**Background**
A drive supplier sells to builders of industrial robots, who fit its motors into their own arms ahead of a belt stage and keep some as spares. They need a servo motor delivered with its toothed pulley fitted, ready to bolt on, tension and plug in.

**Goals**
- 11 N m continuous and 30 N m peak at up to 3,000 rpm, about 3.5 kW.
- Hold at least 16 N m with the power off.
- Cogging of 0.2 N m peak to peak at most.
- Rated bearing life of 20,000 h at 3,000 rpm under 1,000 N of belt pull.
- Production cost near 650 euros at 1,500 motors a year.

**Constraints**
- Belt: HTD 8M, 20 mm wide, on 36 teeth, its middle 38.5 mm ahead of the mounting face.
- The robot has three M10 threads. Seen from behind the motor, at mid-adjustment, they lie at x, y = (−88, −15), (101, 18) and (87, −35) mm from the shaft axis. The motor must shift at least 5 mm each way from there to fit and tension the belt, along a line 15° off upright, leaning right.
- Envelope with pulley and connectors: 275 mm long, 240 wide, 185 high. Mass 21 kg at most.
- Air at 40 °C, no fan or coolant. IP54.
- Supply: 400 V servo drive, 24 V switched output, resolver input at 7 V and 10 kHz, thermistor input. The cables end in a six-pole M23 plug and an eight-pole plug with a 3/4 inch thread, both arriving from the right.
- The maker is a small motor works with its own winding and machining but no foundry. Tooling must pay for itself within three years at this volume. One fitter closes each motor at a bench, with no soldering or crimping inside it.

The designer's answer:

**What the belt and the robot ask**

Peak torque on 36 teeth of 8 mm pitch, a pitch radius of 45.8 mm, is 30 / 0.0458 = 655 N of useful pull. The 1,000 N belt pull acts at any torque, because the belt stays tensioned, so it governs bearings, shaft and mounting.

The robot's screws also limit the body. The left one stands 88 mm to the side of the axis. A 20 mm washer, the belt adjustment and a small fillet leave about 75 mm. A body 150 mm across flats is about the largest that fits.

**Torque inside a 150 mm square**

I take a stator bore of 90 mm and a stack of 80 mm. Continuous torque then needs a shear stress of 11 / (2π × 0.045² × 0.08) = 11 kPa at the bore, which is reasonable without a fan. A slimmer 75 mm bore would need 80 × (90/75)² = 115 mm of stack. The motor would grow by 35 mm to 283 mm, past the limit.

The stack can sit in an aluminium tube or carry the load itself. A 6 mm tube leaves 138 mm for the sheets. Scaled with them, the active part needs about 15 mm more length, plus another piece and another joint in the heat path. The cost aim settles it: the 160 sheets of 0.5 mm electrical steel are welded into a block, and four M5 bolts clamp it between two end housings. A 0.3 mm skin of epoxy filler seals and smooths the sheets' edges.

Eighteen coils of 16 turns fill 36 slots. At 8 A, two 1 mm wires in hand carry 8 / (2 × 0.785) = 5.1 A/mm². I estimate 1.4 N m per ampere hot, so 8 A continuous and 22 A peak, still to be tested.

**Smooth running**

With 36 slots and six poles, cogging repeats every 10°. The magnets therefore stand in four rows, each turned 2.5° from the last, so the rows largely cancel. Each row has its own sintered steel core, shrunk on the shaft and clocked by one key. Low ribs place the NdFeB magnets, 4 mm thick. Aluminium end rings and a 0.4 mm glass band hold them, with 0.6 mm of running clearance left.

**Shaft and bearings under belt pull**

The belt runs 60 mm ahead of the front bearing's middle, and the bearings are 136 mm apart. The front one takes 1,000 × 196 / 136 = 1,440 N, or about 1,480 N with the rotor's weight. The rear one takes about 450 N.

- Front: a 6306, rated about 26.7 kN, gives (26.7 / 1.48)³ = 5,870 million turns, or 32,600 h at 3,000 rpm. The 6305, at 20.6 kN, gives 15,000 h and fails.
- Rear: a 6004 also takes 150 N of axial preload. I ask for a rating of at least 9.95 kN, which some makers list. At an equivalent load of about 550 N it gives (9.95 / 0.55)³ = 5,920 million turns, or some 32,900 h.

The rear bearing is fixed, as brake and resolver sit beside it. The front one slides in its seat against a wave washer, so heat can lengthen the shaft. An O-ring around its outer ring resists creep.

The shaft is 42CrMo4. Belt pull bends it with 60 N m at the front bearing: 23 MPa in the 30 mm section. The pulley's key sees 2,500 N on 17 × 3 mm, or 49 MPa.

**Holding without power**

A bought spring-applied brake closes when its 24 V fails. Six springs give 840 N on two faces at a mean radius of 34 mm. At a friction of 0.35 they hold 840 × 0.35 × 0.034 × 2 = 20.0 N m, and at 0.30 still 17.1 N m. Springs of 780 N would hold only 15.9 N m at 0.30, and a robot arm could sink onto someone.

The coil must pull against these springs. For 780 N, 640 ampere-turns and 30 W would do up to a gap of 0.25 mm. The pull grows with the square of the ampere-turns, so 840 N needs 640 × √(840 / 780) = 664. I ask for 700, as the steel takes a share too. In the same space that draws 30 × (700 / 640)² = 36 W. All these are cold ratings at 24 V. At 130 °C on 21.6 V, 700 × 0.9 / 1.43 = 440 ampere-turns remain. The two 0.25 mm air gaps take about 325; whether the rest covers steel and leakage is to be worked out.

It is 90 mm across and sits inside the rear coil heads, which leave 96.4 mm. Behind the heads it would add 20 mm, taking the motor to 268 mm and lengthening shaft and casting. The price of nesting is access: changing the brake means opening the motor.

**Two housings and a slotted plate**

Cast iron would suit the bearing seats, but the castings weigh roughly 2 kg in aluminium and would weigh about 5.5 kg in iron. That takes the motor to some 22.5 kg. I use A356 in the T6 temper.

Milling the front housing from solid would start with a 4 kg block for a part of about 1 kg. At 1,500 a year, gravity dies can pay back where pressure-die tools are harder to justify. The dies ask for 2° of draft inside and rounded corners.

The plate is 8 mm thick, with three slots of 11 × 30 mm. Each M10 screw at 20 N m clamps with about 20 / (0.2 × 0.01) = 10 kN. Three of them at a friction of 0.15 hold 4.5 kN against the belt's 1,000 N.

The rear bearing's pull opens the front joint with 441 N × 115.5 mm = 51 N m. Even if one tie bolt took it all, 136 mm from the far edge, that is 375 N. At 4 N m the bolt clamps with about 4,000 N.

**Pulley**

The pulley is C45, turned, with milled grooves. It seats against a shaft shoulder under a 6 mm washer and an M8 screw. Its two flanges are pressed steel, held by lips rolled over them, so they need no screws.

**Position, leads and sealing**

A frameless resolver sits behind the rear bearing under a drawn steel cap. Its stator can be turned to the electrical zero before a spring ring clamps it.

The rear housing has twelve facets, so the two connectors sit on neighbouring flats at 0° and 30°. Phases, brake, thermistors and resolver each have a keyed plug inside. This lets one fitter wire the motor without soldering. The earth wire has its own screw, and a second screw bonds the housing to the stack.

An FKM lip seal closes the shaft, an FKM gasket the cap, and O-rings the connectors. Flange sealant closes the two housing joints.

**Closing the motor, and opening it**

1. The rear housing is wired and gets its brake while it lies open.
2. It is lowered over the upright rotor with the brake released. Rear bearing, retainer, resolver and lock nut follow.
3. The stator waits 65 mm short of home while its leads are plugged in, then slides on.
4. The front housing and tie bolts close the motor.
5. The resolver is set and clamped, then cap, shaft seal and pulley go on.

In service, removing the cap reaches the resolver, its plug and the lock nut.

**Check against the brief**

- 11 and 30 N m at 3,000 rpm, on 400 V: to be tested, above all the continuous rating in 40 °C air. The losses and the winding's temperature are to be worked out first.
- Holding torque: not shown yet. A friction of 0.30 gives 840 × 0.30 × 0.034 × 2 = 17.1 N m. That is only 7% above the 16 N m, so the lowest friction is to be tested on run-in linings. Below 0.28 the brake needs stronger springs and a stronger coil. The brake releases only up to a gap of 0.25 mm, which leaves 0.05 mm for wear, so it is for holding and not for regular stopping. How many emergency stops that allows must be worked out. Its release at that gap, hot and on 21.6 V, is to be tested with the brake's maker.
- Cogging: to be tested; I expect about 0.1 N m.
- Bearing life: met, with the shaft level about 32,600 h at the worse bearing. If the motor always runs with the pulley upward, the rotor's weight adds about 55 N of thrust, which raises the rear bearing's equivalent load to about 620 N. A 6004 rated 9.4 kN would then last only some 19,000 h. With the 9.95 kN I ask for, it gives (9.95 / 0.62)³ = 4,130 million turns, or some 22,900 h. With the pulley downward only 150 − 55 = 95 N of preload remains on it, so quiet running is to be tested that way up. This is fatigue life. The bearings may reach 100 to 115 °C, so grease life is to be tested, as is wear of the unlined aluminium seats.
- Belt and belt plane: met, 36 teeth and 38.5 mm.
- Robot's threads and belt adjustment: met, with the slots centred on the threads and at least 5.8 mm each way, about 15 mm in all. The slots allow 19 mm between end centres, but a 20 mm washer on the left screw meets the fillet at the neck first.
- Envelope: met, 248 × 214 × 166 mm.
- Mass: met by estimate, 19 kg against 21: stack 7.7, winding 1.3, rotor with pulley 5.6, castings 2 and the rest about 2.4.
- IP54: to be tested.
- Connectors and inputs: met for the six-pole M23 and the eight-pole 3/4 inch thread, both on the right, and for the resolver at 7 V and 10 kHz and the thermistors. The brake draws 36 / 24 = 1.5 A; whether the 24 V output supplies that is to be asked of the buyer.
- Bench assembly without soldering or crimping: met, as four keyed plugs join the inner leads and all crimps are made beforehand.
- Cost and tooling payback: not costed. The frameless stack, gravity dies, sintered cores and bought brake and resolver are meant to serve them. Before release, quotes must be added up against 650 euros, and the tools' price against their saving on 4,500 motors.

I won't release the motor before the brake has passed both of its tests, for the lowest friction and for its release when hot.

design.py (build123d, millimetres) builds the pieces and their assembly, and ends with product, the parts list, where each made piece names the folder of its shop programs. Its other words: bodies: what moves as one, the first standing still; joins: how the copies of a body hold; joints: a tree, each at 0 in the pose drawn; after: joints that move first; stops: copies that meet at the end of a range; springs: their two ends; cables: drawn only; order: each copy with the way it comes from, and how far; show: about six seconds of the product at work; stands: false if it is held, hung or bolted down; mounted: what a wall, door or bench holds; part_of: the larger machine; in_place: wound, tied or threaded where it sits; yearly: how many are made in a year; spec: the ratings, loads, sizes and flows of such a product; drives: what moves each axis; tolerances: datums, sizes and fits that matter, by piece. Part 1 of 2:

FILE: design.py
"""Brushless robot servo motor: frameless stator, holding brake, resolver, slotted plate and belt pulley.

Pieces are built along z, which runs from the plate's mounting face to the cap. Names ending in _Z are stations on it.
"""
import math

from build123d import *


# Frame
SQUARE = 150
CORNER_R = 24
TIE_SQUARE = 122
TIE_HOLE = 5.5
TIE_LENGTH = 95
TIE_SEAT_D, TIE_SEAT_DEPTH = 10, 2
TIE_PAD_R, TIE_PAD_T = 7, 2  # pads under the front lip take the bolts' tips
REGISTER_D = 142  # both housings centre on it
REGISTER_PLAY, PILOT_PLAY = 0.06, 0.04  # on the register, and on the retainer's two pilots
ROOM_D = 135  # inside both housings
DRAFT = 2
CAST_R = 3
LEAD = 0.5  # lead-in chamfer
FITS = {"k5": (0.002, 0.011), "k6": (0.002, 0.015), "p6": (0.022, 0.035), "G6": (0.01, 0.029), "H6": (0, 0.016)}  # ISO 286, at their seats' sizes
PIN_D, PIN_LENGTH, PIN_HOLE, PIN_SEAT = 5, 90, 5.1, 5.3  # stack pins; in the housings' seats they only clock
PIN_AT = [(68, 45), (-68, -45)]
PIN_FRONT, PIN_DEPTH_FRONT, PIN_DEPTH_REAR = 3.5, 4, 3
BOND_AT, BOND_SEAT_DEPTH = (68, -45), 0.9  # earth screw from the rear lip into the stator's end plate

# Front housing
PLATE_T = 8
PLATE_CORNERS = [(-31, -75, 0), (-101, -28, 10), (-87, 26, 20), (-46, 96.5, 35), (77, 63, 20),  # x, y, radius
                 (116, 36, 12), (86, -75, 12)]
SLOT_W, SLOT_L, SLOT_ANGLE, SLOT_EDGE = 11, 30, 75, 0.5  # for M10 screws with washers, 20 N m; the motor slides along them to tension the belt
SLOT_AT = [(-88, -15), (101, 18), (87, -35)]
LIP_Z = 35
NECK_FACETS, NECK_R = 8, 1.5
NOTCH_FROM, NOTCH_TO, NOTCH_DEPTH, NOTCH_DRAFT = 11, 30, 5, 1
FRONT_HUB_D, FRONT_HUB_Z = 85, 32
RIBS, RIB_W, RIB_Z, RIB_R = 6, 6, 15, 2
SEAL_D, SEAL_W, SEAL_DEPTH, SEAL_STOP_D = 47, 7, 7.3, 40  # DIN 3760 AS 30 x 47 x 7
SEAL_CONE = 20  # lead-in of its seat and of its land
WAVE_Z, WAVE_HIGH, WAVE_OD, WAVE_ID, WAVE_T = 9.2, 2.8, 71.6, 61, 0.8  # 5.1 high when free
FRONT_BEARING = (30, 44.5, 72, 19)  # 6306: bore, inner ring, outside, width
FRONT_BEARING_Z = WAVE_Z + WAVE_HIGH
FRONT_SEAT_D = FRONT_BEARING[2] + 0.02  # G6: the outer ring slides, hot or cold
CREEP_CORD, CREEP_GROOVE_W, CREEP_GROOVE_D = 2, 2.65, 75.4  # an O-ring keeps that ring from creeping round
CREEP_Z = FRONT_BEARING_Z + FRONT_BEARING[3] / 2

# Stator
STACK_Z = 42
SHEET, SHEETS = 0.5, 160  # sheets are added or left out to gauge, within one; the end plate is then faced to length
STACK = SHEET * SHEETS
END_PLATE_T = 4
FILLER_T = 0.3  # seals and smooths the sheets' edges under the paint, flush with both lips
BORE_D, SLOTS, POLES = 90, 36, 6
MOUTH_W, MOUTH_R = 2.2, 46  # slot opening
SLOT_IN_R, SLOT_IN_W, SLOT_OUT_R, SLOT_OUT_W = 46.8, 4, 58.5, 6  # between parallel teeth
RING_ID, RING_T = 129, 4
RING_PIN_D, RING_PIN_LENGTH, RING_PIN_HOLE, RING_PIN_PCD = 3, 12, 3.1, 135.4  # they place the register ring on the stack
LINER_T, CUFF, WEDGE_T, WEDGE_LAP = 0.25, 3, 1, 3  # the wedge's legs lap the liner
COIL_SPAN = 5  # slots; 16 turns of 2 x 1.0 mm wire, six coils in series a phase, in star
TIER_R = {"U": 58, "V": 53.1, "W": 48.2}  # inner radius of each phase's coil heads
TIER_W, HEAD_FROM, HEAD_TO, HEAD_R = 4.6, 10, 24, 9
FIRST_SLOT = {"U": 1, "V": 5, "W": 3}
FIRST_COIL = {"U": 0, "V": 0, "W": -1}  # the phases start 40 degrees apart, which is 120 electrical
COIL_END = 12  # a coil's two ends leave its head so many degrees from the middle
THERMISTOR, THERMISTOR_COIL = (10, 3, 3), {"U": 4, "V": 4, "W": 5}  # one in each phase
STAR_D, STAR_L, STAR_COIL = 4.4, 10, 3  # insulated crimp of the star point, on a W coil
HEAD_Z = STACK_Z + STACK + HEAD_TO

# Rear housing; its own z starts at the joint face
REAR_Z = STACK_Z + STACK + END_PLATE_T
REAR_LIP, REAR_L = 4.5, 48
FACETS, FACET_ROOT, FACET_END, FACET_R, FACET_EDGE = 12, 149.6, 148, 2.5, 0.7
FACET_RIDGE = 0.6  # a narrow flat between two facets
RECESS_D, RECESS_DEPTH = 112.5, 8.5
SPIGOT_L = 3.5
WALL_T = 8
FLOOR = REAR_L - RECESS_DEPTH
WALL = FLOOR - WALL_T
REAR_HUB_D, REAR_HUB, REAR_STOP_D = 50, 23, 37
REAR_BEARING = (20, 27, 42, 12)  # 6004
REAR_SEAT, REAR_SEAT_D = 25.5, REAR_BEARING[2] + 0.01  # H6; the retainer clamps the outer ring
REAR_BEARING_Z = REAR_Z + REAR_SEAT
BRAKE_SEAT_D = 91
WAY_R, WAY_D, WAY_W, GROOVE_TO, GROOVE_DEPTH = 33.5, 9, 10, 54, 4.5  # hole of the resolver's socket, and the groove that leads to it
EARTH_R, EARTH_ANGLE, EARTH_DEPTH = 59.5, -40, 9
BOSS_D, EARTH_PAD, CAP_BOSS = 9, 1, 1.5  # on the wall: a spot-faced pad for the earth lug, and bosses behind the cap's screws
LUG_W, LUG_T, LUG_L, LUG_BARREL, LUG_CRIMP = 8, 0.75, 11, 3.3, 4.8
EARTH_WASHER = (4.1, 7.6, 0.9)  # DIN 127 B

# Connectors
POWER_ANGLE, SIGNAL_ANGLE, PORT_Z = 0, 30, 27
PORT_DEPTH = 13
PAD_R, PAD_W, PAD_CORNER = 73, 28, 3.5  # milled seat; the flange bears on it metal to metal
BACKING_T, BACKING_Z, BACKING_OVER = 1.2, 13, 15  # the wall is thicker behind both seats, and so many degrees beyond
FLANGE_W, FLANGE_T, FLANGE_CORNER = 26, 3, 3
PORT_SCREW, PORT_TAP = 2.5, 6.5  # blind, so that no hole passes the seal
POWER_SHELL, SIGNAL_SHELL = (23, 21.5, 1.0, 6, 2.0), (19.05, 15.5, 1.27, 8, 1.0)  # thread, height, pitch, poles, pin
POWER_PORT, SIGNAL_PORT = (20, 19.8), (17.5, 20.6)  # cut-out and square of holes: M23, and shell 12 of MIL-DTL-26482
PORTS = {POWER_ANGLE: POWER_PORT, SIGNAL_ANGLE: SIGNAL_PORT}
PIN_CIRCLE_R, CUP_DEPTH = 4.5, 8
PORT_RING, PORT_GROOVE_W, PORT_GROOVE_DEPTH = (20, 1.5), 2.1, 1.15  # O-ring in the flange

# Plugs inside the rear housing
PHASE_PLUG, LEAD_PLUG = (15.5, 7, 20, 3), (7.5, 5.5, 14, 2)  # width, height and length of the socket, poles
SOCKETS = {"phase": (PHASE_PLUG, 53.5, -78, -1), "brake": (LEAD_PLUG, 50, 70, 1), "thermistor": (LEAD_PLUG, 59, 70, 1)}  # size, radius, angle, way round
SOCKET_MOUTH, SOCKET_WALL, BARB = 5, 1, 0.4
PEG_D, PEG_TIGHT, PEG_L, PEG_IN = 3.3, 0.09, 4, 3.5  # two pegs, tight in their holes, hold each socket on the wall
ROUND_FOOT_L, ROUND_PLAY, ROUND_SOCKET_L, ROUND_NOSE_L, ROUND_GRIP_L = 14, 0.2, 9, 6, 7.5  # the resolver's round socket and plug

# Cap
CAP_D, CAP_RIM_D, CAP_H, CAP_T = 83, 103.5, 19.7, 1.5
CAP_EDGE_R, CAP_ROOT_R = 4.5, 3
CAP_PCD, CAP_SCREWS = 95.5, 4
CAP_TAP = 7.5  # blind, so that no hole passes the gasket
GASKET_T, GASKET_SET = 1, 0.8  # free and squeezed
CAP_GASKET_ID, CAP_GASKET_OD = 85, 105
CAP_Z = REAR_Z + FLOOR + GASKET_SET

# Rotor
CORE_D, CORE_BORE, CORE_STEP_D, END_RING_T = 80, 35, 72, 3
CORE_Z, CORE_L = STACK_Z - END_RING_T, STACK + 2 * END_RING_T
CORE_HOLE_D, CORE_HOLE_PCD, CORE_EDGE_R = 9, 58, 0.4
BALANCE_TAP, BALANCE_DEPTH, BALANCE_L = 6, 14, 8  # six holes in each end take set screws as weights
SHRINK, RING_PLAY = 0.035, 0.1  # between ground faces; bond line of the end rings
MAGNET_T, MAGNET_ARC, MAGNET_ROWS = 4, 50, 4
MAGNET_D, MAGNET_L = CORE_D + 2 * MAGNET_T, STACK / MAGNET_ROWS
CORE_RIB, CORE_RIB_PLAY = 1, 0.1  # ribs between the poles place the magnets
POLE_ANGLE = 90  # a north pole stands over the keyways
SKEW = [(row - (MAGNET_ROWS - 1) / 2) * 360 / SLOTS / MAGNET_ROWS for row in range(MAGNET_ROWS)]  # the rows are stepped through one slot pitch, against cogging
BAND_T = 0.4  # leaves 0.6 of running clearance

# Pulley: HTD 8M to ISO 13050, for a 20 mm belt
TEETH = 36
PULLEY_D, GROOVE_H, GROOVE_R, TIP_R = 90.3, 3.6, 2.65, 1
PULLEY_Z = -53
PULLEY_L, TEETH_W = 39.5, 23
PULLEY_HUB_D = 50
RIM_D, RIM_T = 96, 1.5
RIM_FLARE, RIM_BEND = 15, 3  # leads the belt in, from the tooth tips outward
RIM_SEAT_D, RIM_PLAY = 76, 0.3
LIP_T, LIP_OVER, ROLL_W, ROLL_DEPTH = 1.5, 0.7, 2.4, 0.9  # a roller's groove pushes a lip over each flange
DISH_D, DISH_DEPTH = 60, 5
WASHER_D, WASHER_T = 34, 6
KEY_W, KEY_H, KEY_SHAFT, KEY_HUB = 8, 7, 4, 3.3  # DIN 6885 A
PULLEY_KEY_L, CORE_KEY_L, BRAKE_KEY_L = 25, 70, 20

# Shaft
END_D, END_L = 24, 34
SHOULDER_Z = PULLEY_Z + PULLEY_L
SHAFT_Z = SHOULDER_Z - END_L
END_TAP, END_TAP_DEPTH = 8, 22
COLLAR_D, HUB_BORE, RESOLVER_BORE, NUT_THREAD = 39, 25, 17, 15
LAND_D, LAND_NOSE_D, LAND_Z = 29.8, 27.3, 10.5  # the seal's land to DIN 3760; the bearing passes over it without touching
COLLAR_Z = FRONT_BEARING_Z + FRONT_BEARING[3]
HUB_Z = CORE_Z + CORE_L + 1
RESOLVER_Z = REAR_BEARING_Z + REAR_BEARING[3]
THREAD_Z, TAIL_Z, RELIEF_D, RELIEF_W = 175, 183.5, 13.4, 2
K5, K6, P6, SLIP = 0.005, 0.01, 0.03, 0.02  # bearing seats, pulley seat, brake hub's seat, and what slides on
PULLEY_KEY_Z, CORE_KEY_Z, BRAKE_KEY_Z = SHAFT_Z + END_L / 2, STACK_Z + STACK / 2, HUB_Z + 11.5
TAB_W, TAB_FLOOR, TAB_FROM = 4, 6, 172  # keyway for the resolver's nib and the washer's tab

# Brake
# Six springs of 140 N hold 17 N m at a friction of 0.30. The coil's 700 ampere-turns should release it up to a gap of 0.25, also at 130 C on 21.6 V; this is to be tested.
BRAKE_D, BRAKE_BORE, BRAKE_BODY_L, BRAKE_GAP = 90, 41, 18, 0.2
BRAKE_PILOT_D, BRAKE_PILOT_DEPTH = REAR_HUB_D + 0.05, WALL - REAR_HUB + 0.2
ARMATURE_T, DISC_T, COUNTER_T, DISC_D, LINING_D, LINING_T = 5, 4.5, 3.5, 76, 60, 0.75
BRAKE_Z = REAR_Z + WALL - BRAKE_BODY_L
ARMATURE_Z = BRAKE_Z - BRAKE_GAP - ARMATURE_T
DISC_Z = ARMATURE_Z - DISC_T
BRAKE_COIL_ID, BRAKE_COIL_OD, BRAKE_COIL_L = 61, 76, 13
POST_PCD, POST_D, SPRING_D, SPRING_DEPTH, BRAKE_SPRINGS = 83, 6, 5.5, 13, 6  # the posts keep the disc within 1 of the axis
BRAKE_ANGLE, BRAKE_TAP = 60, 7
BRAKE_LEAD_ANGLE, BRAKE_LEAD_Z, BRAKE_LEAD_HOLE = 105, 12, 5
SPLINE_D, SPLINE_ROOT_D, SPLINE_W, SPLINES, SPLINE_PLAY = 39, 36, 4, 12, 0.06
HUB_L, HUB_CONE, HUB_CONE_L, SPLINE_L, SPLINE_POINT = 22, 1, 3, 11, 2  # a coned pilot centres the disc before the pointed teeth enter it

RESOLVER_D, RESOLVER_W, RESOLVER_GAP_D, RESOLVER_SLEEVE_D, RESOLVER_L = 52.4, 10, 33, 24, 13.5
RETAINER_D, RETAINER_PILOT, RETAINER_FLOOR, RETAINER_L, RETAINER_PCD = 76, 2.3, 4, 13.8, 64  # it bears on the bearing alone, 0.3 off the wall
RETAINER_SEAT = 6.5  # height of its screws' seats
TRIM_PCD, TRIM_D, TRIM_DEPTH, RESOLVER_LEAD_ANGLE = 41, 2.5, 2, 110  # holes for a pin spanner, and the leads, in the stator's rear face
CLAMP_T, CLAMP_ID = 1.5, 48  # a spring ring: its screws dish it by 0.2, down onto the retainer
CLAMP_Z = RESOLVER_Z + RETAINER_FLOOR + RESOLVER_W
NUT_D, NUT_T, TAB_T = 25, 5, 1  # KM2 with washer MB2

# Screws: head diameter, head height and key; clearance holes
HEADS = {3: (5.5, 3, 2.5), 4: (7, 4, 3), 5: (8.5, 5, 4), 8: (13, 8, 6)}
BUTTON_HEAD = (4.7, 1.4, 1.5)  # M2.5
SET_KEY = 3  # M6
CLEAR = {2.5: 2.8, 3: 3.4, 4: 4.5, 8: 9}
M4_SEAT_D, M4_SEAT_DEPTH = 8, 4.4

UP = (Align.CENTER, Align.CENTER, Align.MIN)
DOWN = (Align.CENTER, Align.CENTER, Align.MAX)


def polar(r, angle):
    return r * math.cos(math.radians(angle)), r * math.sin(math.radians(angle))


def circle_of(pcd, count, start=0):
    return [polar(pcd / 2, start + 360 * k / count) for k in range(count)]


def square_of(side):
    return [(sx * side / 2, sy * side / 2) for sx, sy in ((1, 1), (-1, 1), (-1, -1), (1, -1))]


TIE_AT = square_of(TIE_SQUARE)
CAP_AT = circle_of(CAP_PCD, CAP_SCREWS, 45)
BRAKE_AT = circle_of(POST_PCD, 3, BRAKE_ANGLE)
RETAINER_AT = circle_of(RETAINER_PCD, 3)
CLAMP_AT = circle_of(RETAINER_PCD, 3, BRAKE_ANGLE)
BALANCE_AT = circle_of(CORE_HOLE_PCD, POLES, POLE_ANGLE + SKEW[0] + 180 / POLES)
POST_AT = circle_of(POST_PCD, 3)
SPRING_AT = circle_of(POST_PCD, BRAKE_SPRINGS, 30)
EARTH_AT = polar(EARTH_R, EARTH_ANGLE)
RING_PIN_AT = circle_of(RING_PIN_PCD, 2, 135)
WAY_AT = polar(WAY_R, SIGNAL_ANGLE)


def socket_seat(name):
    """A socket's place on the rear housing's wall: x points out of its mouth, z away from the wall."""
    _, r, angle, turn = SOCKETS[name]
    return Location((*polar(r, angle), WALL), (0, 0, angle + 90 * turn)) * Rot(180, 0, 0) * Pos(SOCKET_MOUTH)


def pegs(size):
    return [(-PEG_IN, 0), (PEG_IN - size[2], 0)]


PEG_AT = [tuple((socket_seat(name) * Pos(*peg)).position)[:2] for name in SOCKETS for peg in pegs(SOCKETS[name][0])]


def outline(corners):
    """A closed outline through (x, y) or (x, y, radius) corners."""
    with BuildSketch(mode=Mode.PRIVATE) as shape:
        with BuildLine():
            Polyline(*[c[:2] for c in corners], close=True)
        make_face()
        for x, y, r in [c for c in corners if len(c) > 2 and c[2]]:
            fillet(shape.vertices().sort_by_distance((x, y, 0))[0], r)
    return shape.sketch


def section(corners):
    """Half a section to revolve, through (r, z) or (r, z, radius) corners."""
    return Plane.XZ * outline(corners)


def holes(spots, d, z, depth):
    """Round holes from z, upward or downward."""
    with BuildPart(mode=Mode.PRIVATE) as bars:
        with Locations(*[(x, y, z) for x, y in spots]):
            Cylinder(d / 2, abs(depth), align=UP if depth > 0 else DOWN)
    return bars.part


def drafted(height):
    return height * math.tan(math.radians(DRAFT))


def port_plane(angle):
    """A connector's seat on the rear housing: z points outward, y along the motor."""
    return Plane((*polar(PAD_R, angle), PORT_Z), x_dir=(*polar(1, angle + 90), 0), z_dir=(*polar(1, angle), 0))


def facets(count, across, z=0, ridge=0):
    with BuildSketch(mode=Mode.PRIVATE) as face:
        RegularPolygon(across / 2, count, major_radius=False, rotation=180 / count)
        if ridge:
            chamfer(face.vertices(), ridge)
    return Pos(Z=z) * face.sketch


def plate_face():
    with BuildSketch(mode=Mode.PRIVATE) as face:
        add(outline(PLATE_CORNERS))
        add(facets(NECK_FACETS, SQUARE))
    return face.sketch


def notch_face():
    return outline([(NOTCH_FROM, SQUARE / 2), (NOTCH_TO, SQUARE / 2 - NOTCH_DEPTH), (NOTCH_TO, SQUARE / 2)])


def lip_face():
    with BuildSketch(mode=Mode.PRIVATE) as face:
        RectangleRounded(SQUARE, SQUARE, CORNER_R)
        with PolarLocations(0, 4):
            add(notch_face(), mode=Mode.SUBTRACT)
    return face.sketch


def pad_face():
    with BuildSketch(mode=Mode.PRIVATE) as face:
        RectangleRounded(TIE_SQUARE + 2 * TIE_PAD_R, TIE_SQUARE + 2 * TIE_PAD_R, TIE_PAD_R)
    return face.sketch


def front_casting():
    """The front housing before its bores, slots and holes are cut."""
    room, hub = ROOM_D / 2, FRONT_HUB_D / 2
    with BuildPart() as casting:
        Cylinder(SQUARE, PLATE_T, align=UP)
        extrude(facets(NECK_FACETS, SQUARE), amount=LIP_Z)
        fillet(casting.edges().filter_by(GeomType.LINE).filter_by_position(Axis.Z, PLATE_T, PLATE_T).filter_by(Plane.XY), NECK_R)
        extrude(plate_face(), amount=LIP_Z, dir=(0, 0, 1), mode=Mode.INTERSECT)
        extrude(Pos(Z=LIP_Z) * lip_face(), amount=STACK_Z - LIP_Z)
        with BuildPart(mode=Mode.PRIVATE) as notch:
            extrude(Pos(Z=LIP_Z) * notch_face(), amount=STACK_Z - LIP_Z, dir=(0, 0, 1))
            draft(notch.faces().filter_by(Axis.Z, reverse=True), Plane.XY.offset(LIP_Z), -NOTCH_DRAFT)
        with PolarLocations(0, 4):
            add(notch.part, mode=Mode.SUBTRACT)
        extrude(Pos(Z=LIP_Z) * pad_face(), amount=-TIE_PAD_T)
        revolve(section([(0, FRONT_HUB_Z), (hub, FRONT_HUB_Z), (hub + drafted(FRONT_HUB_Z - PLATE_T), PLATE_T, CAST_R),
                         (room - drafted(STACK_Z - PLATE_T), PLATE_T, CAST_R), (room, STACK_Z), (0, STACK_Z)]), Axis.Z, mode=Mode.SUBTRACT)
        half = [(RIB_W, PLATE_T - 1), (RIB_W, PLATE_T), (RIB_W / 2, PLATE_T, RIB_R), (RIB_W / 2 - drafted(RIB_Z - PLATE_T), RIB_Z, RIB_R)]
        rib = extrude(Plane.YZ.offset(hub - 2) * outline(half + [(-x, *rest) for x, *rest in reversed(half)]), room - hub + 3, dir=(1, 0, 0), mode=Mode.PRIVATE)
        with PolarLocations(0, RIBS):
            add(rib)
    return casting.part


SEAL_SLOPE = math.tan(math.radians(SEAL_CONE))
FRONT_BORE = [(SEAL_D / 2 + LEAD, 0), (SEAL_D / 2, LEAD / SEAL_SLOPE), (SEAL_D / 2, SEAL_DEPTH), (SEAL_STOP_D / 2, SEAL_DEPTH), (SEAL_STOP_D / 2, WAVE_Z),
              (FRONT_SEAT_D / 2, WAVE_Z), (FRONT_SEAT_D / 2, FRONT_HUB_Z - LEAD), (FRONT_SEAT_D / 2 + LEAD, FRONT_HUB_Z)]
FRONT_REGISTER = [(REGISTER_D / 2, STACK_Z - RING_T - LEAD), (REGISTER_D / 2, STACK_Z - LEAD), (REGISTER_D / 2 + LEAD, STACK_Z)]


def make_front_housing():
    with BuildPart() as housing:
        add(front_casting())
        revolve(section([(0, 0), *FRONT_BORE, (0, FRONT_HUB_Z)]), Axis.Z, mode=Mode.SUBTRACT)
        revolve(section([(0, FRONT_REGISTER[0][1]), *FRONT_REGISTER, (0, STACK_Z)]), Axis.Z, mode=Mode.SUBTRACT)
        add(holes([(0, 0)], CREEP_GROOVE_D, CREEP_Z - CREEP_GROOVE_W / 2, CREEP_GROOVE_W), mode=Mode.SUBTRACT)
        with BuildSketch():
            with Locations(*SLOT_AT):
                SlotOverall(SLOT_L, SLOT_W, rotation=SLOT_ANGLE)
        extrude(amount=PLATE_T, mode=Mode.SUBTRACT)
        with BuildSketch(Plane.XY.offset(PLATE_T)):
            with Locations(*SLOT_AT):
                SlotOverall(SLOT_L + 2 * SLOT_EDGE, SLOT_W + 2 * SLOT_EDGE, rotation=SLOT_ANGLE)
        extrude(amount=SLOT_EDGE, dir=(0, 0, -1), taper=45, mode=Mode.SUBTRACT)
        add(holes(TIE_AT, 5, STACK_Z, LIP_Z - TIE_PAD_T - STACK_Z), mode=Mode.SUBTRACT)
        add(holes(PIN_AT, PIN_SEAT, STACK_Z, -PIN_DEPTH_FRONT), mode=Mode.SUBTRACT)
    return housing.part


def rear_skin():
    """Square lip and faceted body of the rear housing, solid."""
    with BuildPart() as skin:
        Cylinder(SQUARE, REAR_LIP, align=UP)
        loft([facets(FACETS, FACET_ROOT, REAR_LIP, FACET_RIDGE), facets(FACETS, FACET_END, REAR_L, FACET_RIDGE)], ruled=True)
        fillet(skin.edges().filter_by(GeomType.LINE).filter_by_position(Axis.Z, REAR_LIP, REAR_LIP).filter_by(Plane.XY), FACET_R)
        with BuildSketch():
            RectangleRounded(SQUARE, SQUARE, CORNER_R)
        extrude(amount=REAR_L, mode=Mode.INTERSECT)
    return skin.part


SPIGOT = [((REGISTER_D - REGISTER_PLAY) / 2 - LEAD, -SPIGOT_L), ((REGISTER_D - REGISTER_PLAY) / 2, LEAD - SPIGOT_L), ((REGISTER_D - REGISTER_PLAY) / 2, 0)]
REAR_ROOM = [(ROOM_D / 2, -SPIGOT_L), (ROOM_D / 2 - drafted(WALL + SPIGOT_L), WALL, CAST_R)]
REAR_BORE = [(RECESS_D / 2, REAR_L), (RECESS_D / 2, FLOOR), (REAR_SEAT_D / 2 + LEAD, FLOOR), (REAR_SEAT_D / 2, FLOOR - LEAD),
             (REAR_SEAT_D / 2, REAR_SEAT), (REAR_STOP_D / 2, REAR_SEAT), (REAR_STOP_D / 2, REAR_HUB)]


def bosses(spots, height):
    """Low cones on the inside of the rear wall."""
    with BuildPart(mode=Mode.PRIVATE) as cones:
        with Locations(*[(x, y, WALL) for x, y in spots]):
            Cone(BOSS_D / 2 - height / 4, BOSS_D / 2, height, align=DOWN)
    return cones.part


def backing():
    """Takes the blind ends of the connectors' screw holes."""
    room = lambda z: ROOM_D / 2 - drafted(z + SPIGOT_L)
    ramp = BACKING_Z - 4 * BACKING_T
    with BuildPart(mode=Mode.PRIVATE) as sector:
        revolve(Rot(0, 0, POWER_ANGLE - BACKING_OVER) * section([(ROOM_D / 2, ramp), (room(BACKING_Z) - BACKING_T, BACKING_Z), (room(WALL) - BACKING_T, WALL), (ROOM_D / 2, WALL)]),
                Axis.Z, SIGNAL_ANGLE - POWER_ANGLE + 2 * BACKING_OVER)
    return sector.part


def make_rear_housing():
    with BuildPart() as housing:
        add(rear_skin())
        chamfer(housing.edges().group_by(Axis.Z)[-1], FACET_EDGE)
        revolve(section([(0, -SPIGOT_L), *SPIGOT, (0, 0)]), Axis.Z)
        revolve(section([(0, -SPIGOT_L), *REAR_ROOM, (REAR_HUB_D / 2, WALL), (REAR_HUB_D / 2, REAR_HUB + LEAD),
                         (REAR_HUB_D / 2 - LEAD, REAR_HUB), (0, REAR_HUB)]), Axis.Z, mode=Mode.SUBTRACT)  # the hub centres the brake
        revolve(section([(0, REAR_L), *REAR_BORE, (0, REAR_HUB)]), Axis.Z, mode=Mode.SUBTRACT)
        add(bosses(CAP_AT, CAP_BOSS) - holes([(0, 0)], BRAKE_SEAT_D, WALL, -CAP_BOSS))
        add(bosses([EARTH_AT], EARTH_PAD))
        add(backing())
        add(holes(TIE_AT, TIE_HOLE, 0, REAR_LIP), mode=Mode.SUBTRACT)
        add(holes([BOND_AT], CLEAR[4], 0, REAR_LIP), mode=Mode.SUBTRACT)
        add(holes([BOND_AT], TIE_SEAT_D, REAR_LIP - BOND_SEAT_DEPTH, REAR_LIP), mode=Mode.SUBTRACT)
        add(holes(TIE_AT, TIE_SEAT_D, REAR_LIP, -TIE_SEAT_DEPTH), mode=Mode.SUBTRACT)
        add(holes(PIN_AT, PIN_SEAT, 0, PIN_DEPTH_REAR), mode=Mode.SUBTRACT)
        add(holes(CAP_AT, 3, FLOOR, -CAP_TAP), mode=Mode.SUBTRACT)
        add(holes(RETAINER_AT, 4, FLOOR, -WALL_T), mode=Mode.SUBTRACT)
        add(holes(BRAKE_AT, CLEAR[4], FLOOR, -WALL_T), mode=Mode.SUBTRACT)
        add(holes(BRAKE_AT, M4_SEAT_D, FLOOR, -M4_SEAT_DEPTH), mode=Mode.SUBTRACT)
        add(holes([EARTH_AT], 4, WALL - EARTH_PAD, EARTH_DEPTH), mode=Mode.SUBTRACT)
        add(holes(PEG_AT, PEG_D, WALL, PEG_L + LEAD), mode=Mode.SUBTRACT)
        add(holes([WAY_AT], WAY_D, WALL, WALL_T), mode=Mode.SUBTRACT)
        with BuildSketch(Plane.XY.offset(WALL)):
            with Locations(polar((WAY_R + GROOVE_TO) / 2, SIGNAL_ANGLE)):
                SlotCenterToCenter(GROOVE_TO - WAY_R, WAY_W, rotation=SIGNAL_ANGLE)
        extrude(amount=GROOVE_DEPTH, mode=Mode.SUBTRACT)
        for angle, (cut_out, square) in PORTS.items():
            with BuildSketch(port_plane(angle)):
                RectangleRounded(PAD_W, PAD_W, PAD_CORNER)
            extrude(amount=FLANGE_T, mode=Mode.SUBTRACT)
            with Locations(port_plane(angle)):
                Cylinder(cut_out / 2, PORT_DEPTH, align=DOWN, mode=Mode.SUBTRACT)
                with Locations(*square_of(square)):
                    Cylinder(PORT_SCREW / 2, PORT_TAP, align=DOWN, mode=Mode.SUBTRACT)
    return housing.part


def slot_corners(start, inset=0):
    """One stator slot on the x axis from the radius start outward, with a round bottom."""
    slope = (SLOT_OUT_W - SLOT_IN_W) / 2 / (SLOT_OUT_R - SLOT_IN_R)
    end = SLOT_OUT_R + SLOT_OUT_W / 2 - inset
    near, far = (SLOT_IN_W / 2 - inset + slope * (r - SLOT_IN_R) for r in (start, end))
    return [(start, -near), (end, -far, SLOT_OUT_W / 2 - 0.5 - inset), (end, far, SLOT_OUT_W / 2 - 0.5 - inset), (start, near)]


SLOT_PUNCH = [(MOUTH_R - 2, -MOUTH_W / 2), (MOUTH_R, -MOUTH_W / 2), *slot_corners(SLOT_IN_R), (MOUTH_R, MOUTH_W / 2), (MOUTH_R - 2, MOUTH_W / 2)]


def stator_face(bore, inset=0, pins=True):
    with BuildSketch(mode=Mode.PRIVATE) as face:
        RectangleRounded(SQUARE - 2 * inset, SQUARE - 2 * inset, CORNER_R - inset)
        Circle(bore / 2, mode=Mode.SUBTRACT)
        with Locations(*TIE_AT):
            Circle(TIE_HOLE / 2, mode=Mode.SUBTRACT)
        if pins:
            with Locations(*PIN_AT):
                Circle(PIN_HOLE / 2, mode=Mode.SUBTRACT)
    return face.sketch


def make_lamination():
    with BuildPart() as sheet:
        with BuildSketch():
            add(stator_face(BORE_D, FILLER_T))
            with PolarLocations(0, SLOTS):
                add(outline(SLOT_PUNCH), mode=Mode.SUBTRACT)
            with Locations(*RING_PIN_AT):
                Circle(RING_PIN_HOLE / 2, mode=Mode.SUBTRACT)
        extrude(amount=SHEET)
    return sheet.part


def make_stack_filler():
    with BuildPart() as filler:
        with BuildSketch():
            RectangleRounded(SQUARE, SQUARE, CORNER_R)
            RectangleRounded(SQUARE - 2 * FILLER_T, SQUARE - 2 * FILLER_T, CORNER_R - FILLER_T, mode=Mode.SUBTRACT)
        extrude(amount=STACK)
    return filler.part


def make_end_plate():
    with BuildPart() as plate:
        extrude(stator_face(REGISTER_D), amount=END_PLATE_T)
        chamfer(plate.edges().filter_by(GeomType.CIRCLE).group_by(Axis.Z)[-1].sort_by(SortBy.RADIUS)[-1], LEAD)
        add(holes([BOND_AT], 4, 0, END_PLATE_T), mode=Mode.SUBTRACT)
    return plate.part


def make_register_ring():
    with BuildPart() as ring:
        Cylinder((REGISTER_D - REGISTER_PLAY) / 2, RING_T, align=UP)
        chamfer(ring.edges().group_by(Axis.Z)[0], LEAD)
        Cylinder(RING_ID / 2, RING_T, align=UP, mode=Mode.SUBTRACT)
        add(holes(RING_PIN_AT, RING_PIN_D, 0, RING_T), mode=Mode.SUBTRACT)
    return ring.part


def make_slot_liner():
    with BuildPart() as liner:
        with BuildSketch():
            add(outline(slot_corners(SLOT_IN_R)))
            add(outline(slot_corners(MOUTH_R, LINER_T)), mode=Mode.SUBTRACT)
        extrude(amount=STACK + 2 * CUFF)
    return liner.part


def wedge_face():
    """A U whose legs lie inside the liner."""
    low, tip = SLOT_IN_R + WEDGE_T, SLOT_IN_R + WEDGE_T + WEDGE_LAP
    half = [slot_corners(r, layers * LINER_T)[0] for r, layers in ((SLOT_IN_R, 1), (tip, 1), (tip, 2), (low, 2))]
    return outline(half + [(x, -y) for x, y in reversed(half)])


def make_slot_wedge():
    with BuildPart() as wedge:
        extrude(wedge_face(), amount=STACK + 2 * CUFF, dir=(0, 0, 1))
    return wedge.part


def make_coil(phase):
    """One coil, centred on the x axis and on the stack: two slot bundles, gathered into their tier, and two heads."""
    inner, outer, half = TIER_R[phase], TIER_R[phase] + TIER_W, COIL_SPAN * 180 / SLOTS
    low, high = SLOT_IN_R + WEDGE_T, SLOT_OUT_R + SLOT_OUT_W / 2
    straight, bend, top = STACK / 2 + CUFF + 1, STACK / 2 + HEAD_FROM, STACK / 2 + HEAD_TO
    with BuildPart() as coil:
        with BuildSketch():
            with PolarLocations(0, 2, -half, 4 * half):
                add(outline(slot_corners(low, LINER_T)))
                add(wedge_face(), mode=Mode.SUBTRACT)
        extrude(amount=bend, both=True)
        taper = [(low - 1, straight), (inner + 0.1, bend), (outer - 0.1, bend), (high + 1, straight)]
        revolve(section([*taper, *[(r, -z) for r, z in reversed(taper)]]), Axis.Z, mode=Mode.INTERSECT)
        reach = half + 3.5
        with BuildPart(mode=Mode.PRIVATE) as head:
            revolve(Rot(0, 0, -reach) * section([(inner, bend), (outer, bend), (outer, top), (inner, top)]), Axis.Z, 2 * reach)
            fillet(head.edges().filter_by(GeomType.LINE).group_by(Axis.Z)[-1], HEAD_R)
        add(head.part)
        add(mirror(head.part, Plane.XY, mode=Mode.PRIVATE))
    return coil.part


def make_thermistor():
    with BuildPart() as bead:
        Box(THERMISTOR[1], THERMISTOR[0], THERMISTOR[2], align=UP)
        fillet(bead.edges().group_by(Axis.Z)[-1], 1)
    return bead.part


def make_star_point():
    with BuildPart() as splice:
        with BuildSketch(Plane.XZ):
            with Locations((0, STAR_D / 2)):
                RectangleRounded(STAR_D, STAR_D, 1.5)
        extrude(amount=STAR_L / 2, both=True)
    return splice.part


def steps(rows, first):
    """The outline of a shaft from (diameter, end station) rows, with a lead-in at every step; a row may add its lead-in's first diameter and length."""
    points, start = [], first
    for k, (d, end, *cone) in enumerate(rows):
        r, before, after = d / 2, rows[k - 1][0] if k else 0, rows[k + 1][0] if k + 1 < len(rows) else 0
        nose, length = cone or (d - 2 * LEAD, LEAD)
        points += [(nose / 2, start), (r, start + length)] if before < d else [(r, start)]
        points += [(r, end - LEAD), (r - LEAD, end)] if after < d else [(r, end)]
        start = end
    return list(dict.fromkeys(points))


SHAFT_STEPS = [(END_D + K6, SHOULDER_Z), (LAND_D, LAND_Z, LAND_NOSE_D, (LAND_D - LAND_NOSE_D) / 2 / SEAL_SLOPE), (FRONT_BEARING[0] + K5, COLLAR_Z, LAND_D, 2 * LEAD),
               (COLLAR_D, CORE_Z), (CORE_BORE + SHRINK, HUB_Z), (HUB_BORE + P6, REAR_BEARING_Z), (REAR_BEARING[0] + K5, RESOLVER_Z - LEAD),
               (RESOLVER_BORE - SLIP, THREAD_Z), (RELIEF_D, THREAD_Z + RELIEF_W), (NUT_THREAD, TAIL_Z)]
KEYWAYS = {"pulley": (PULLEY_KEY_Z, PULLEY_KEY_L, END_D / 2 - KEY_SHAFT), "core": (CORE_KEY_Z, CORE_KEY_L, CORE_BORE / 2 - KEY_SHAFT),
           "brake": (BRAKE_KEY_Z, BRAKE_KEY_L, HUB_BORE / 2 - KEY_SHAFT)}  # middle, length, floor; in line with the resolver's nib


def key_plane(z, floor):
    return Plane((0, floor, z), x_dir=(0, 0, 1), z_dir=(0, 1, 0))


def make_shaft():
    with BuildPart() as shaft:
        revolve(section([(0, SHAFT_Z), *steps(SHAFT_STEPS, SHAFT_Z), (0, TAIL_Z)]), Axis.Z)
        add(holes([(0, 0)], END_TAP, SHAFT_Z, END_TAP_DEPTH), mode=Mode.SUBTRACT)
        for z, length, floor in KEYWAYS.values():
            with BuildSketch(key_plane(z, floor)):
                SlotOverall(length, KEY_W)
            extrude(amount=KEY_H, mode=Mode.SUBTRACT)
        with BuildSketch(key_plane(TAIL_Z, TAB_FLOOR)):
            SlotCenterToCenter(2 * (TAIL_Z - TAB_FROM), TAB_W)
        extrude(amount=KEY_SHAFT, mode=Mode.SUBTRACT)
    return shaft.part


def bore_of(d, low, high):
    """A bore's outline from high to low, with a lead-in at both mouths."""
    return [(d / 2 + LEAD, high), (d / 2, high - LEAD), (d / 2, low + LEAD), (d / 2 + LEAD, low)]


def core_face(row):
    """The magnets' seats and the ribs between them, turned from the keyway by that row's skew."""
    half = 180 / POLES - MAGNET_ARC / 2 - math.degrees(2 * CORE_RIB_PLAY / CORE_D)
    root, top = CORE_D / 2 - CORE_RIB, CORE_D / 2 + CORE_RIB
    with BuildSketch(mode=Mode.PRIVATE) as face:
        Circle(CORE_D / 2)
        with PolarLocations(0, POLES, POLE_ANGLE + SKEW[row] + 180 / POLES):
            add(outline([polar(root, -half), (*polar(top, -half), CORE_EDGE_R), (*polar(top, half), CORE_EDGE_R), polar(root, half)]))
    return face.sketch


def core_holes(row):
    """For less inertia; they lie under the poles' middles, out of the flux."""
    return circle_of(CORE_HOLE_PCD, POLES, POLE_ANGLE + SKEW[row])


def core_blank(row, step=0):
    """The core of one row of magnets, with a step for the end ring if it is an outer one."""
    length = step + MAGNET_L
    with BuildPart() as core:
        extrude(Pos(Z=step) * core_face(row), amount=MAGNET_L)
        if step:
            Cylinder((CORE_STEP_D - RING_PLAY) / 2, step, align=UP)
        revolve(section([(0, 0), (0, length), *bore_of(CORE_BORE, 0, length)]), Axis.Z, mode=Mode.SUBTRACT)
        extrude(keyway(CORE_BORE, CORE_EDGE_R), amount=length, mode=Mode.SUBTRACT)
        add(holes(core_holes(row), CORE_HOLE_D, 0, length), mode=Mode.SUBTRACT)
    return core.part


def make_rotor_core():
    """Carries the second row; turned end for end, the third."""
    return core_blank(1)


def make_rotor_end_core():
    """Carries the first row; turned end for end, the fourth."""
    with BuildPart() as core:
        add(core_blank(0, END_RING_T))
        add(holes(BALANCE_AT, BALANCE_TAP, 0, BALANCE_DEPTH), mode=Mode.SUBTRACT)
    return core.part


def make_rotor_end_ring():
    with BuildPart() as ring:
        revolve(section([(MAGNET_D / 2, 0), (MAGNET_D / 2, END_RING_T), *bore_of(CORE_STEP_D, 0, END_RING_T)[:2], (CORE_STEP_D / 2, 0)]), Axis.Z)
    return ring.part


def make_magnet():
    with BuildPart() as magnet:
        revolve(section([(CORE_D / 2, 0), (MAGNET_D / 2, 0), (MAGNET_D / 2, MAGNET_L), (CORE_D / 2, MAGNET_L)]), Axis.Z, MAGNET_ARC)
    return magnet.part


def make_sleeve(bore, outside, length):
    with BuildPart() as sleeve:
        Cylinder(outside / 2, length, align=UP)
        Cylinder(bore / 2, length, align=UP, mode=Mode.SUBTRACT)
    return sleeve.part


def make_o_ring(bore, cord):
    with BuildPart() as ring:
        Torus((bore + cord) / 2, cord / 2)
    return ring.part


def ball_row(size):
    """Pitch radius and ball radius."""
    bore, _, outside, _ = size
    return (bore + outside) / 4, 0.15 * (outside - bore)


def make_inner_ring(size):
    bore, ring, _, width = size
    pitch, ball = ball_row(size)
    with BuildPart() as inner:
        revolve(section([(ring / 2, 0), (ring / 2, width), *bore_of(bore, 0, width)]), Axis.Z)
        with Locations((0, 0, width / 2)):
            Torus(pitch, ball + 0.03, mode=Mode.SUBTRACT)
    return inner.part


def make_outer_ring(size):
    _, ring, outside, width = size
    pitch, ball = ball_row(size)
    r, land, lip, seal = outside / 2, pitch + 0.65 * ball, ring / 2 + 0.05, LEAD + 1
    half = [(land, seal), (lip, seal), (lip, LEAD), (land, LEAD), (land, 0), (r - LEAD, 0), (r, LEAD)]
    with BuildPart() as outer:
        revolve(section(half + [(x, width - z) for x, z in reversed(half)]), Axis.Z)
        with Locations((0, 0, width / 2)):
            Torus(pitch, ball)
    return outer.part


def make_wave_washer():
    wave = (WAVE_HIGH - WAVE_T) / 2
    edges = [Edge.make_spline([(*polar(d / 2, a), wave + wave * math.cos(math.radians(3 * a))) for a in range(0, 360, 10)], periodic=True) for d in (WAVE_ID, WAVE_OD)]
    with BuildPart() as washer:
        extrude(Face.make_surface_from_curves(*edges), amount=WAVE_T, dir=(0, 0, 1))
    return washer.part


def make_shaft_seal():
    """Main lip and dust lip as they sit on the land; the room between them holds the grease."""
    r, room = LAND_D / 2, (SEAL_D - LAND_D) / 2
    case = [(0.93, 0), (1, 0.1), (1, 0.9), (0.93, 1), (0.76, 1), (0.72, 0.95), (0.72, 0.28)]
    lip = [(0.3, 0.28), (0.25, 0.42), (0.3, 0.56), (0.3, 0.76), (0.36, 0.8), (0.36, 0.88), (0.3, 0.95), (0.23, 0.95), (0, 0.72), (0.205, 0.28),
           (0.21, 0.18), (0, 0.1), (0, 0.04), (0.22, 0)]
    with BuildPart() as seal:
        revolve(section([(r + a * room, b * SEAL_W) for a, b in case] + [(r + a * SEAL_W, b * SEAL_W) for a, b in lip]), Axis.Z)
    return seal.part


def make_key(length):
    with BuildPart() as key:
        with BuildSketch():
            SlotOverall(length, KEY_W)
        extrude(amount=KEY_H)
        chamfer(key.edges().filter_by(Plane.XY), 0.3)
    return key.part


def keyway(bore, corner=0):
    return outline([(-KEY_W / 2, 0), (KEY_W / 2, 0), (KEY_W / 2, bore / 2 + KEY_HUB, corner), (-KEY_W / 2, bore / 2 + KEY_HUB, corner)])


def spline(play=0):
    with BuildSketch(mode=Mode.PRIVATE) as teeth:
        with PolarLocations(0, SPLINES // 2):
            Rectangle(SPLINE_D + 2 * play, SPLINE_W + play)
        with PolarLocations(0, SPLINES // 2, 360 / SPLINES):
            Rectangle(SPLINE_D + 2 * play, SPLINE_W + play)
        Circle(SPLINE_ROOT_D / 2 + play)
    return teeth.sketch


def make_brake_hub():
    root, tip, full = SPLINE_ROOT_D / 2, SPLINE_D / 2, SPLINE_L - SPLINE_POINT
    flank = [(SPLINE_W / 2, 0), (SPLINE_W / 2, full), (LEAD, SPLINE_L)]
    with BuildPart(mode=Mode.PRIVATE) as tooth:
        extrude(Plane.YZ * outline(flank + [(-y, z) for y, z in reversed(flank)]), amount=tip, dir=(1, 0, 0))
        extrude(section([(root - 1, 0), (tip, 0), (tip, full), (root + LEAD, SPLINE_L), (root - 1, SPLINE_L)]), amount=SPLINE_W, both=True, mode=Mode.INTERSECT)
    with BuildPart() as hub:
        revolve(section([(root, 0), (root, HUB_L - HUB_CONE_L), (root - HUB_CONE, HUB_L), *bore_of(HUB_BORE, 0, HUB_L)]), Axis.Z)
        with PolarLocations(0, SPLINES):
            add(tooth.part)
        extrude(keyway(HUB_BORE), amount=HUB_L, mode=Mode.SUBTRACT)
    return hub.part


def make_brake_body():
    """Magnet body with its three posts and the counterplate; z = 0 is the pole face."""
    reach, step = BRAKE_GAP + ARMATURE_T + DISC_T, BRAKE_BODY_L - BRAKE_PILOT_DEPTH
    with BuildPart() as body:
        revolve(section([(BRAKE_D / 2, 0), (BRAKE_D / 2, BRAKE_BODY_L), *bore_of(BRAKE_PILOT_D, step, BRAKE_BODY_L)[:2], (BRAKE_PILOT_D / 2, step),
                         (BRAKE_BORE / 2, step), (BRAKE_BORE / 2, 0), (BRAKE_COIL_ID / 2, 0), (BRAKE_COIL_ID / 2, BRAKE_COIL_L),
                         (BRAKE_COIL_OD / 2, BRAKE_COIL_L), (BRAKE_COIL_OD / 2, 0)]), Axis.Z)
        add(holes(POST_AT, POST_D, 0, -reach))
        with Locations((0, 0, -reach - COUNTER_T)):
            add(make_sleeve(LINING_D - 4, BRAKE_D, COUNTER_T))
        add(holes(SPRING_AT, SPRING_D + 0.3, 0, SPRING_DEPTH), mode=Mode.SUBTRACT)
        add(holes(BRAKE_AT, 4, BRAKE_BODY_L, -BRAKE_TAP), mode=Mode.SUBTRACT)
        with Locations(Plane((0, 0, BRAKE_LEAD_Z), z_dir=(*polar(1, BRAKE_LEAD_ANGLE), 0)).offset(BRAKE_COIL_OD / 2 - 1)):
            Cylinder(BRAKE_LEAD_HOLE / 2, BRAKE_D / 4, align=UP, mode=Mode.SUBTRACT)
    return body.part


def make_brake_armature():
    with BuildPart() as armature:
        add(make_sleeve(BRAKE_BORE, BRAKE_D, ARMATURE_T))
        with BuildSketch():
            with PolarLocations(POST_PCD / 2 + 2, 3):
                SlotCenterToCenter(4, POST_D + 0.15)
        extrude(amount=ARMATURE_T, mode=Mode.SUBTRACT)
    return armature.part


def make_brake_disc():
    with BuildPart() as disc:
        half = [(0, LINING_T), (LINING_D / 2, LINING_T), (LINING_D / 2, 0), (DISC_D / 2, 0)]
        revolve(section(half + [(r, DISC_T - z) for r, z in reversed(half)]), Axis.Z)
        extrude(spline(SPLINE_PLAY), amount=DISC_T, mode=Mode.SUBTRACT)
    return disc.part


RETAINER_OUTSIDE = steps([(REAR_BEARING[2] - PILOT_PLAY, RETAINER_PILOT), (RETAINER_D, RETAINER_L)], 0)
RETAINER_BORE = [*bore_of(RESOLVER_D + PILOT_PLAY, 0, RETAINER_L)[:2], ((RESOLVER_D + PILOT_PLAY) / 2, RETAINER_FLOOR),
                 (REAR_STOP_D / 2, RETAINER_FLOOR), (REAR_STOP_D / 2, 0)]


def way_notch():
    """Room for the resolver's socket and plug, open to the rim."""
    with BuildSketch(mode=Mode.PRIVATE) as face:
        with Locations(polar(RETAINER_D / 2, SIGNAL_ANGLE)):
            SlotCenterToCenter(RETAINER_D - 2 * WAY_R, WAY_W, rotation=SIGNAL_ANGLE)
    return face.sketch


def make_bearing_retainer():
    with BuildPart() as retainer:
        revolve(section([*RETAINER_OUTSIDE, *RETAINER_BORE]), Axis.Z)
        add(holes(RETAINER_AT, CLEAR[4], 0, RETAINER_L), mode=Mode.SUBTRACT)
        add(holes(RETAINER_AT, M4_SEAT_D, RETAINER_SEAT, RETAINER_L), mode=Mode.SUBTRACT)
        add(holes(CLAMP_AT, 3, 0, RETAINER_L), mode=Mode.SUBTRACT)
        extrude(way_notch(), amount=RETAINER_L, mode=Mode.SUBTRACT)
    return retainer.part

def make_resolver_stator():
    with BuildPart() as stator:
        add(make_sleeve(RESOLVER_GAP_D + 0.6, RESOLVER_D, RESOLVER_W))
        chamfer(stator.edges().filter_by(GeomType.CIRCLE), LEAD)
        add(holes(circle_of(TRIM_PCD, 2, RESOLVER_LEAD_ANGLE + 45), TRIM_D, RESOLVER_W, -TRIM_DEPTH), mode=Mode.SUBTRACT)
    return stator.part


def make_resolver_rotor():
    with BuildPart() as rotor:
        low = RETAINER_FLOOR
        revolve(section([(RESOLVER_SLEEVE_D / 2, 0), (RESOLVER_SLEEVE_D / 2, low), (RESOLVER_GAP_D / 2, low), (RESOLVER_GAP_D / 2, RESOLVER_L - 1),
                         (RESOLVER_SLEEVE_D / 2, RESOLVER_L - 1), (RESOLVER_SLEEVE_D / 2, RESOLVER_L), *bore_of(RESOLVER_BORE, 0, RESOLVER_L)]), Axis.Z)
        with Locations((0, TAB_FLOOR + 2, RESOLVER_L)):
            Box(TAB_W - 0.05, 3, RESOLVER_Z + RESOLVER_L - TAB_FROM, align=DOWN)  # nib in the shaft's keyway
    return rotor.part


def make_resolver_clamp():
    with BuildPart() as clamp:
        with BuildSketch():
            Circle(RETAINER_D / 2 - 1)
            Circle(CLAMP_ID / 2, mode=Mode.SUBTRACT)
            with Locations(*CLAMP_AT):
                Circle(CLEAR[3] / 2, mode=Mode.SUBTRACT)
            add(way_notch(), mode=Mode.SUBTRACT)
        extrude(amount=CLAMP_T)
    return clamp.part


def make_tab_washer():
    with BuildPart() as washer:
        with BuildSketch():
            Circle(NUT_D / 2 - 2)
            with PolarLocations(NUT_D / 2 - 1, 11, 90):
                Rectangle(5, TAB_W - 0.2)
            Circle(NUT_THREAD / 2 + 0.05, mode=Mode.SUBTRACT)
            with Locations((0, TAB_FLOOR + 1.1)):
                Rectangle(TAB_W - 0.2, 2)
        extrude(amount=TAB_T)
        with Locations((0, NUT_D / 2 - 1.4, 0)):
            Box(TAB_W - 0.2, TAB_T, NUT_T - 1, align=UP)  # one tab is bent into a slot of the nut
    return washer.part


def make_lock_nut():
    with BuildPart() as nut:
        Cylinder(NUT_D / 2, NUT_T, align=UP)
        chamfer(nut.edges().group_by(Axis.Z)[-1], 1)
        Cylinder(NUT_THREAD / 2, NUT_T, align=UP, mode=Mode.SUBTRACT)
        with PolarLocations(NUT_D / 2, 4):
            Box(4, TAB_W, NUT_T, align=UP, mode=Mode.SUBTRACT)
    return nut.part


def cap_face(inside, rim):
    """One face of the drawn cap, from its axis out to the radius rim."""
    t = CAP_T * inside
    return [(0, CAP_H - t), (CAP_D / 2 - t, CAP_H - t, CAP_EDGE_R - t), (CAP_D / 2 - t, CAP_T - t, CAP_ROOT_R + t), (rim, CAP_T - t)]


def make_cap():
    with BuildPart() as cap:
        revolve(section([*cap_face(False, CAP_RIM_D / 2), *reversed(cap_face(True, CAP_RIM_D / 2))]), Axis.Z)
        add(holes(CAP_AT, CLEAR[3], 0, CAP_T), mode=Mode.SUBTRACT)
    return cap.part


def make_cap_gasket():
    with BuildPart() as gasket:
        add(make_sleeve(CAP_GASKET_ID, CAP_GASKET_OD, GASKET_T))
        add(holes(CAP_AT, CLEAR[3], 0, GASKET_T), mode=Mode.SUBTRACT)
    return gasket.part


def make_connector(shell, cut_out, square):
    """Flange receptacle with a threaded, keyed shell, pins in front and crimp barrels behind."""
    d, height, pitch, poles, pin = shell
    r, back, face = d / 2, cut_out / 2 - 0.2, FLANGE_T + 2
    turns = int((height - FLANGE_T - 3.5) / pitch)
    thread = [(r - 0.6 * pitch * (k % 2 == 0), height - (turns - k / 2) * pitch) for k in range(2 * turns + 1)]
    with BuildPart() as connector:
        with BuildSketch():
            RectangleRounded(FLANGE_W, FLANGE_W, FLANGE_CORNER)
            with Locations(*square_of(square)):
                Circle(CLEAR[PORT_SCREW] / 2, mode=Mode.SUBTRACT)
        extrude(amount=FLANGE_T)
        revolve(section([(0, -5), (back, -5), (back, 1), (thread[0][0], 1), *thread, (r - 1.8, height), (r - 1.8, face), (0, face)]), Axis.Z)
        add(make_sleeve(PORT_RING[0], PORT_RING[0] + 2 * PORT_GROOVE_W, PORT_GROOVE_DEPTH), mode=Mode.SUBTRACT)
        with Locations((0, r - 1.8, face)):
            Box(1.6, 2, height - face - 1, align=UP)  # key
        add(holes(circle_of(2 * PIN_CIRCLE_R, poles), pin, -CUP_DEPTH, CUP_DEPTH + height - 3))
    return connector.part


def plug_nose(size, play=0):
    """What enters a socket: one corner is cut off as its key, and a barb latches in the socket's roof."""
    width, height, length, _ = size
    y, low, high, depth = width / 2 - SOCKET_WALL + play, SOCKET_WALL - play, height - SOCKET_WALL + play, length / 2 - 1
    with BuildPart(mode=Mode.PRIVATE) as nose:
        extrude(Plane.YZ * outline([(-y, low), (y - 1, low), (y, low + 1), (y, high), (-y, high)]), amount=depth + play, dir=(-1, 0, 0))
        extrude(section([(-depth / 2 - 2, high), (-depth / 2 + play, high), (-depth / 2 + play, high + BARB)]), amount=1 + play, both=True)
    return nose.part


def make_socket(size):
    width, height, length, _ = size
    with BuildPart() as socket:
        Box(length, width, height, align=(Align.MAX, Align.CENTER, Align.MIN))
        add(plug_nose(size, 0.05), mode=Mode.SUBTRACT)
        add(holes(pegs(size), PEG_D + PEG_TIGHT, 0, -PEG_L))
        chamfer(socket.edges().group_by(Axis.Z)[0], LEAD)
    return socket.part


def make_plug(size):
    width, height, length, _ = size
    with BuildPart() as plug:
        with Locations((0, 0, SOCKET_WALL)):
            Box(length / 2, width - 2 * SOCKET_WALL, height - SOCKET_WALL, align=(Align.MIN, Align.CENTER, Align.MIN))
        add(plug_nose(size))
    return plug.part


def round_nose(play=0):
    """What enters the resolver's socket, with a flat as its key and a barb."""
    r = (WAY_D - ROUND_PLAY) / 2 - SOCKET_WALL + play
    with BuildPart(mode=Mode.PRIVATE) as nose:
        Cylinder(r, ROUND_NOSE_L + play, align=DOWN)
        split(bisect_by=Plane.YZ.offset(LEAD - r), keep=Keep.TOP)
        extrude(section([(r - LEAD, -ROUND_NOSE_L / 2 - 2), (r + BARB, play - ROUND_NOSE_L / 2), (r - LEAD, play - ROUND_NOSE_L / 2)]), amount=0.75 + play, both=True)
    return nose.part


def make_resolver_socket():
    """Its foot lies in the wall's groove, where the brake shuts it in; z = 0 is the groove's floor."""
    with BuildPart() as socket:
        with BuildSketch():
            with Locations(((ROUND_FOOT_L - WAY_W + ROUND_PLAY) / 2, 0)):
                SlotOverall(ROUND_FOOT_L, WAY_W - ROUND_PLAY)
        extrude(amount=ROUND_PLAY - GROOVE_DEPTH)
        Cylinder((WAY_D - ROUND_PLAY) / 2, ROUND_SOCKET_L, align=UP)
        add(Pos(Z=ROUND_SOCKET_L) * round_nose(0.05), mode=Mode.SUBTRACT)
    return socket.part


def make_resolver_plug():
    with BuildPart() as plug:
        Cylinder((WAY_D - ROUND_PLAY) / 2 - LEAD, ROUND_GRIP_L, align=UP)
        add(round_nose())
    return plug.part


def make_earth_lug():
    with BuildPart() as lug:
        with BuildSketch():
            Circle(LUG_W / 2)
            with Locations((LUG_W / 2, 0)):
                Rectangle(LUG_W - 2, LUG_BARREL - 0.5)
            Circle(4.3 / 2, mode=Mode.SUBTRACT)
        extrude(amount=LUG_T)
        with BuildSketch(Plane.YZ.offset(LUG_L)):
            with Locations((0, LUG_BARREL / 2)):
                RectangleRounded(LUG_BARREL, LUG_BARREL, 1.5)
                Circle(LUG_BARREL / 2 - LUG_T, mode=Mode.SUBTRACT)
        extrude(amount=-LUG_CRIMP)
    return lug.part


TEETH_FROM = LIP_T + RIM_T
TEETH_TO = TEETH_FROM + TEETH_W


def groove():
    """Points of one belt groove on the x axis: the bottom's centre, a tip round's centre, and where that meets flank and top."""
    centre, tip = PULLEY_D / 2 - GROOVE_H + GROOVE_R, PULLEY_D / 2 - TIP_R
    angle = math.degrees(math.acos((centre ** 2 + tip ** 2 - (GROOVE_R + TIP_R) ** 2) / (2 * centre * tip)))
    bottom, round_at = Vector(centre, 0), Vector(*polar(tip, angle))
    return bottom, round_at, bottom + (round_at - bottom).normalized() * GROOVE_R, Vector(*polar(PULLEY_D / 2, angle))


def groove_face():
    bottom, _, flank, top = groove()
    flip = lambda p: Vector(p.X, -p.Y)
    with BuildSketch(mode=Mode.PRIVATE) as face:
        with BuildLine():
            ThreePointArc(flip(flank), bottom - Vector(GROOVE_R, 0), flank)
            RadiusArc(flank, top, -TIP_R)
            Polyline(top, top * 1.05, flip(top) * 1.05, flip(top))
            RadiusArc(flip(top), flip(flank), -TIP_R)
        make_face()
    return face.sketch


def pulley_outline(rolled=True):
    """Half the pulley's section from the outer end, before or after the lips are rolled."""
    seat, hub, back = RIM_SEAT_D / 2, PULLEY_HUB_D / 2, TEETH_TO + RIM_T + LIP_T
    lip = [(seat - LEAD - ROLL_W, 0), (seat - LEAD - ROLL_W / 2, ROLL_DEPTH), (seat - LEAD, 0), (seat + LIP_OVER, 0), (seat + LIP_OVER, LIP_T), (seat, LIP_T)]
    half = [*(lip if rolled else [(seat, 0)]), (seat, TEETH_FROM), (PULLEY_D / 2, TEETH_FROM)]
    return [*half, *[(r, back - z) for r, z in reversed(half)], (hub, back), (hub, PULLEY_L - LEAD), (hub - LEAD, PULLEY_L)]


PULLEY_BORE = [*bore_of(END_D, DISH_DEPTH, PULLEY_L), (DISH_D / 2, DISH_DEPTH), (DISH_D / 2, LEAD), (DISH_D / 2 + LEAD, 0)]


def make_pulley(rolled=True):
    with BuildPart() as pulley:
        revolve(section([*pulley_outline(rolled), *PULLEY_BORE]), Axis.Z)
        with BuildSketch(Plane.XY.offset(TEETH_FROM)):
            with PolarLocations(0, TEETH):
                add(groove_face())
        extrude(amount=TEETH_W, mode=Mode.SUBTRACT)
        extrude(keyway(END_D), amount=PULLEY_L, mode=Mode.SUBTRACT)
    return pulley.part


def flange_side(outer, rim):
    """One face of a pulley flange, from the bend at the tooth tips out to the radius rim; z = 0 is the belt's side."""
    flare, t = math.radians(RIM_FLARE), RIM_T * outer
    bend = PULLEY_D / 2 + RIM_BEND * math.tan(flare / 2) - t * math.tan(flare / 2)
    return [(bend, t, RIM_BEND - t), (rim, t + (rim - bend) * math.tan(flare))]


def make_pulley_flange():
    bore = (RIM_SEAT_D + RIM_PLAY) / 2
    with BuildPart() as flange:
        revolve(section([(bore, 0), *flange_side(False, RIM_D / 2), *reversed(flange_side(True, RIM_D / 2)), (bore, RIM_T)]), Axis.Z)
    return flange.part
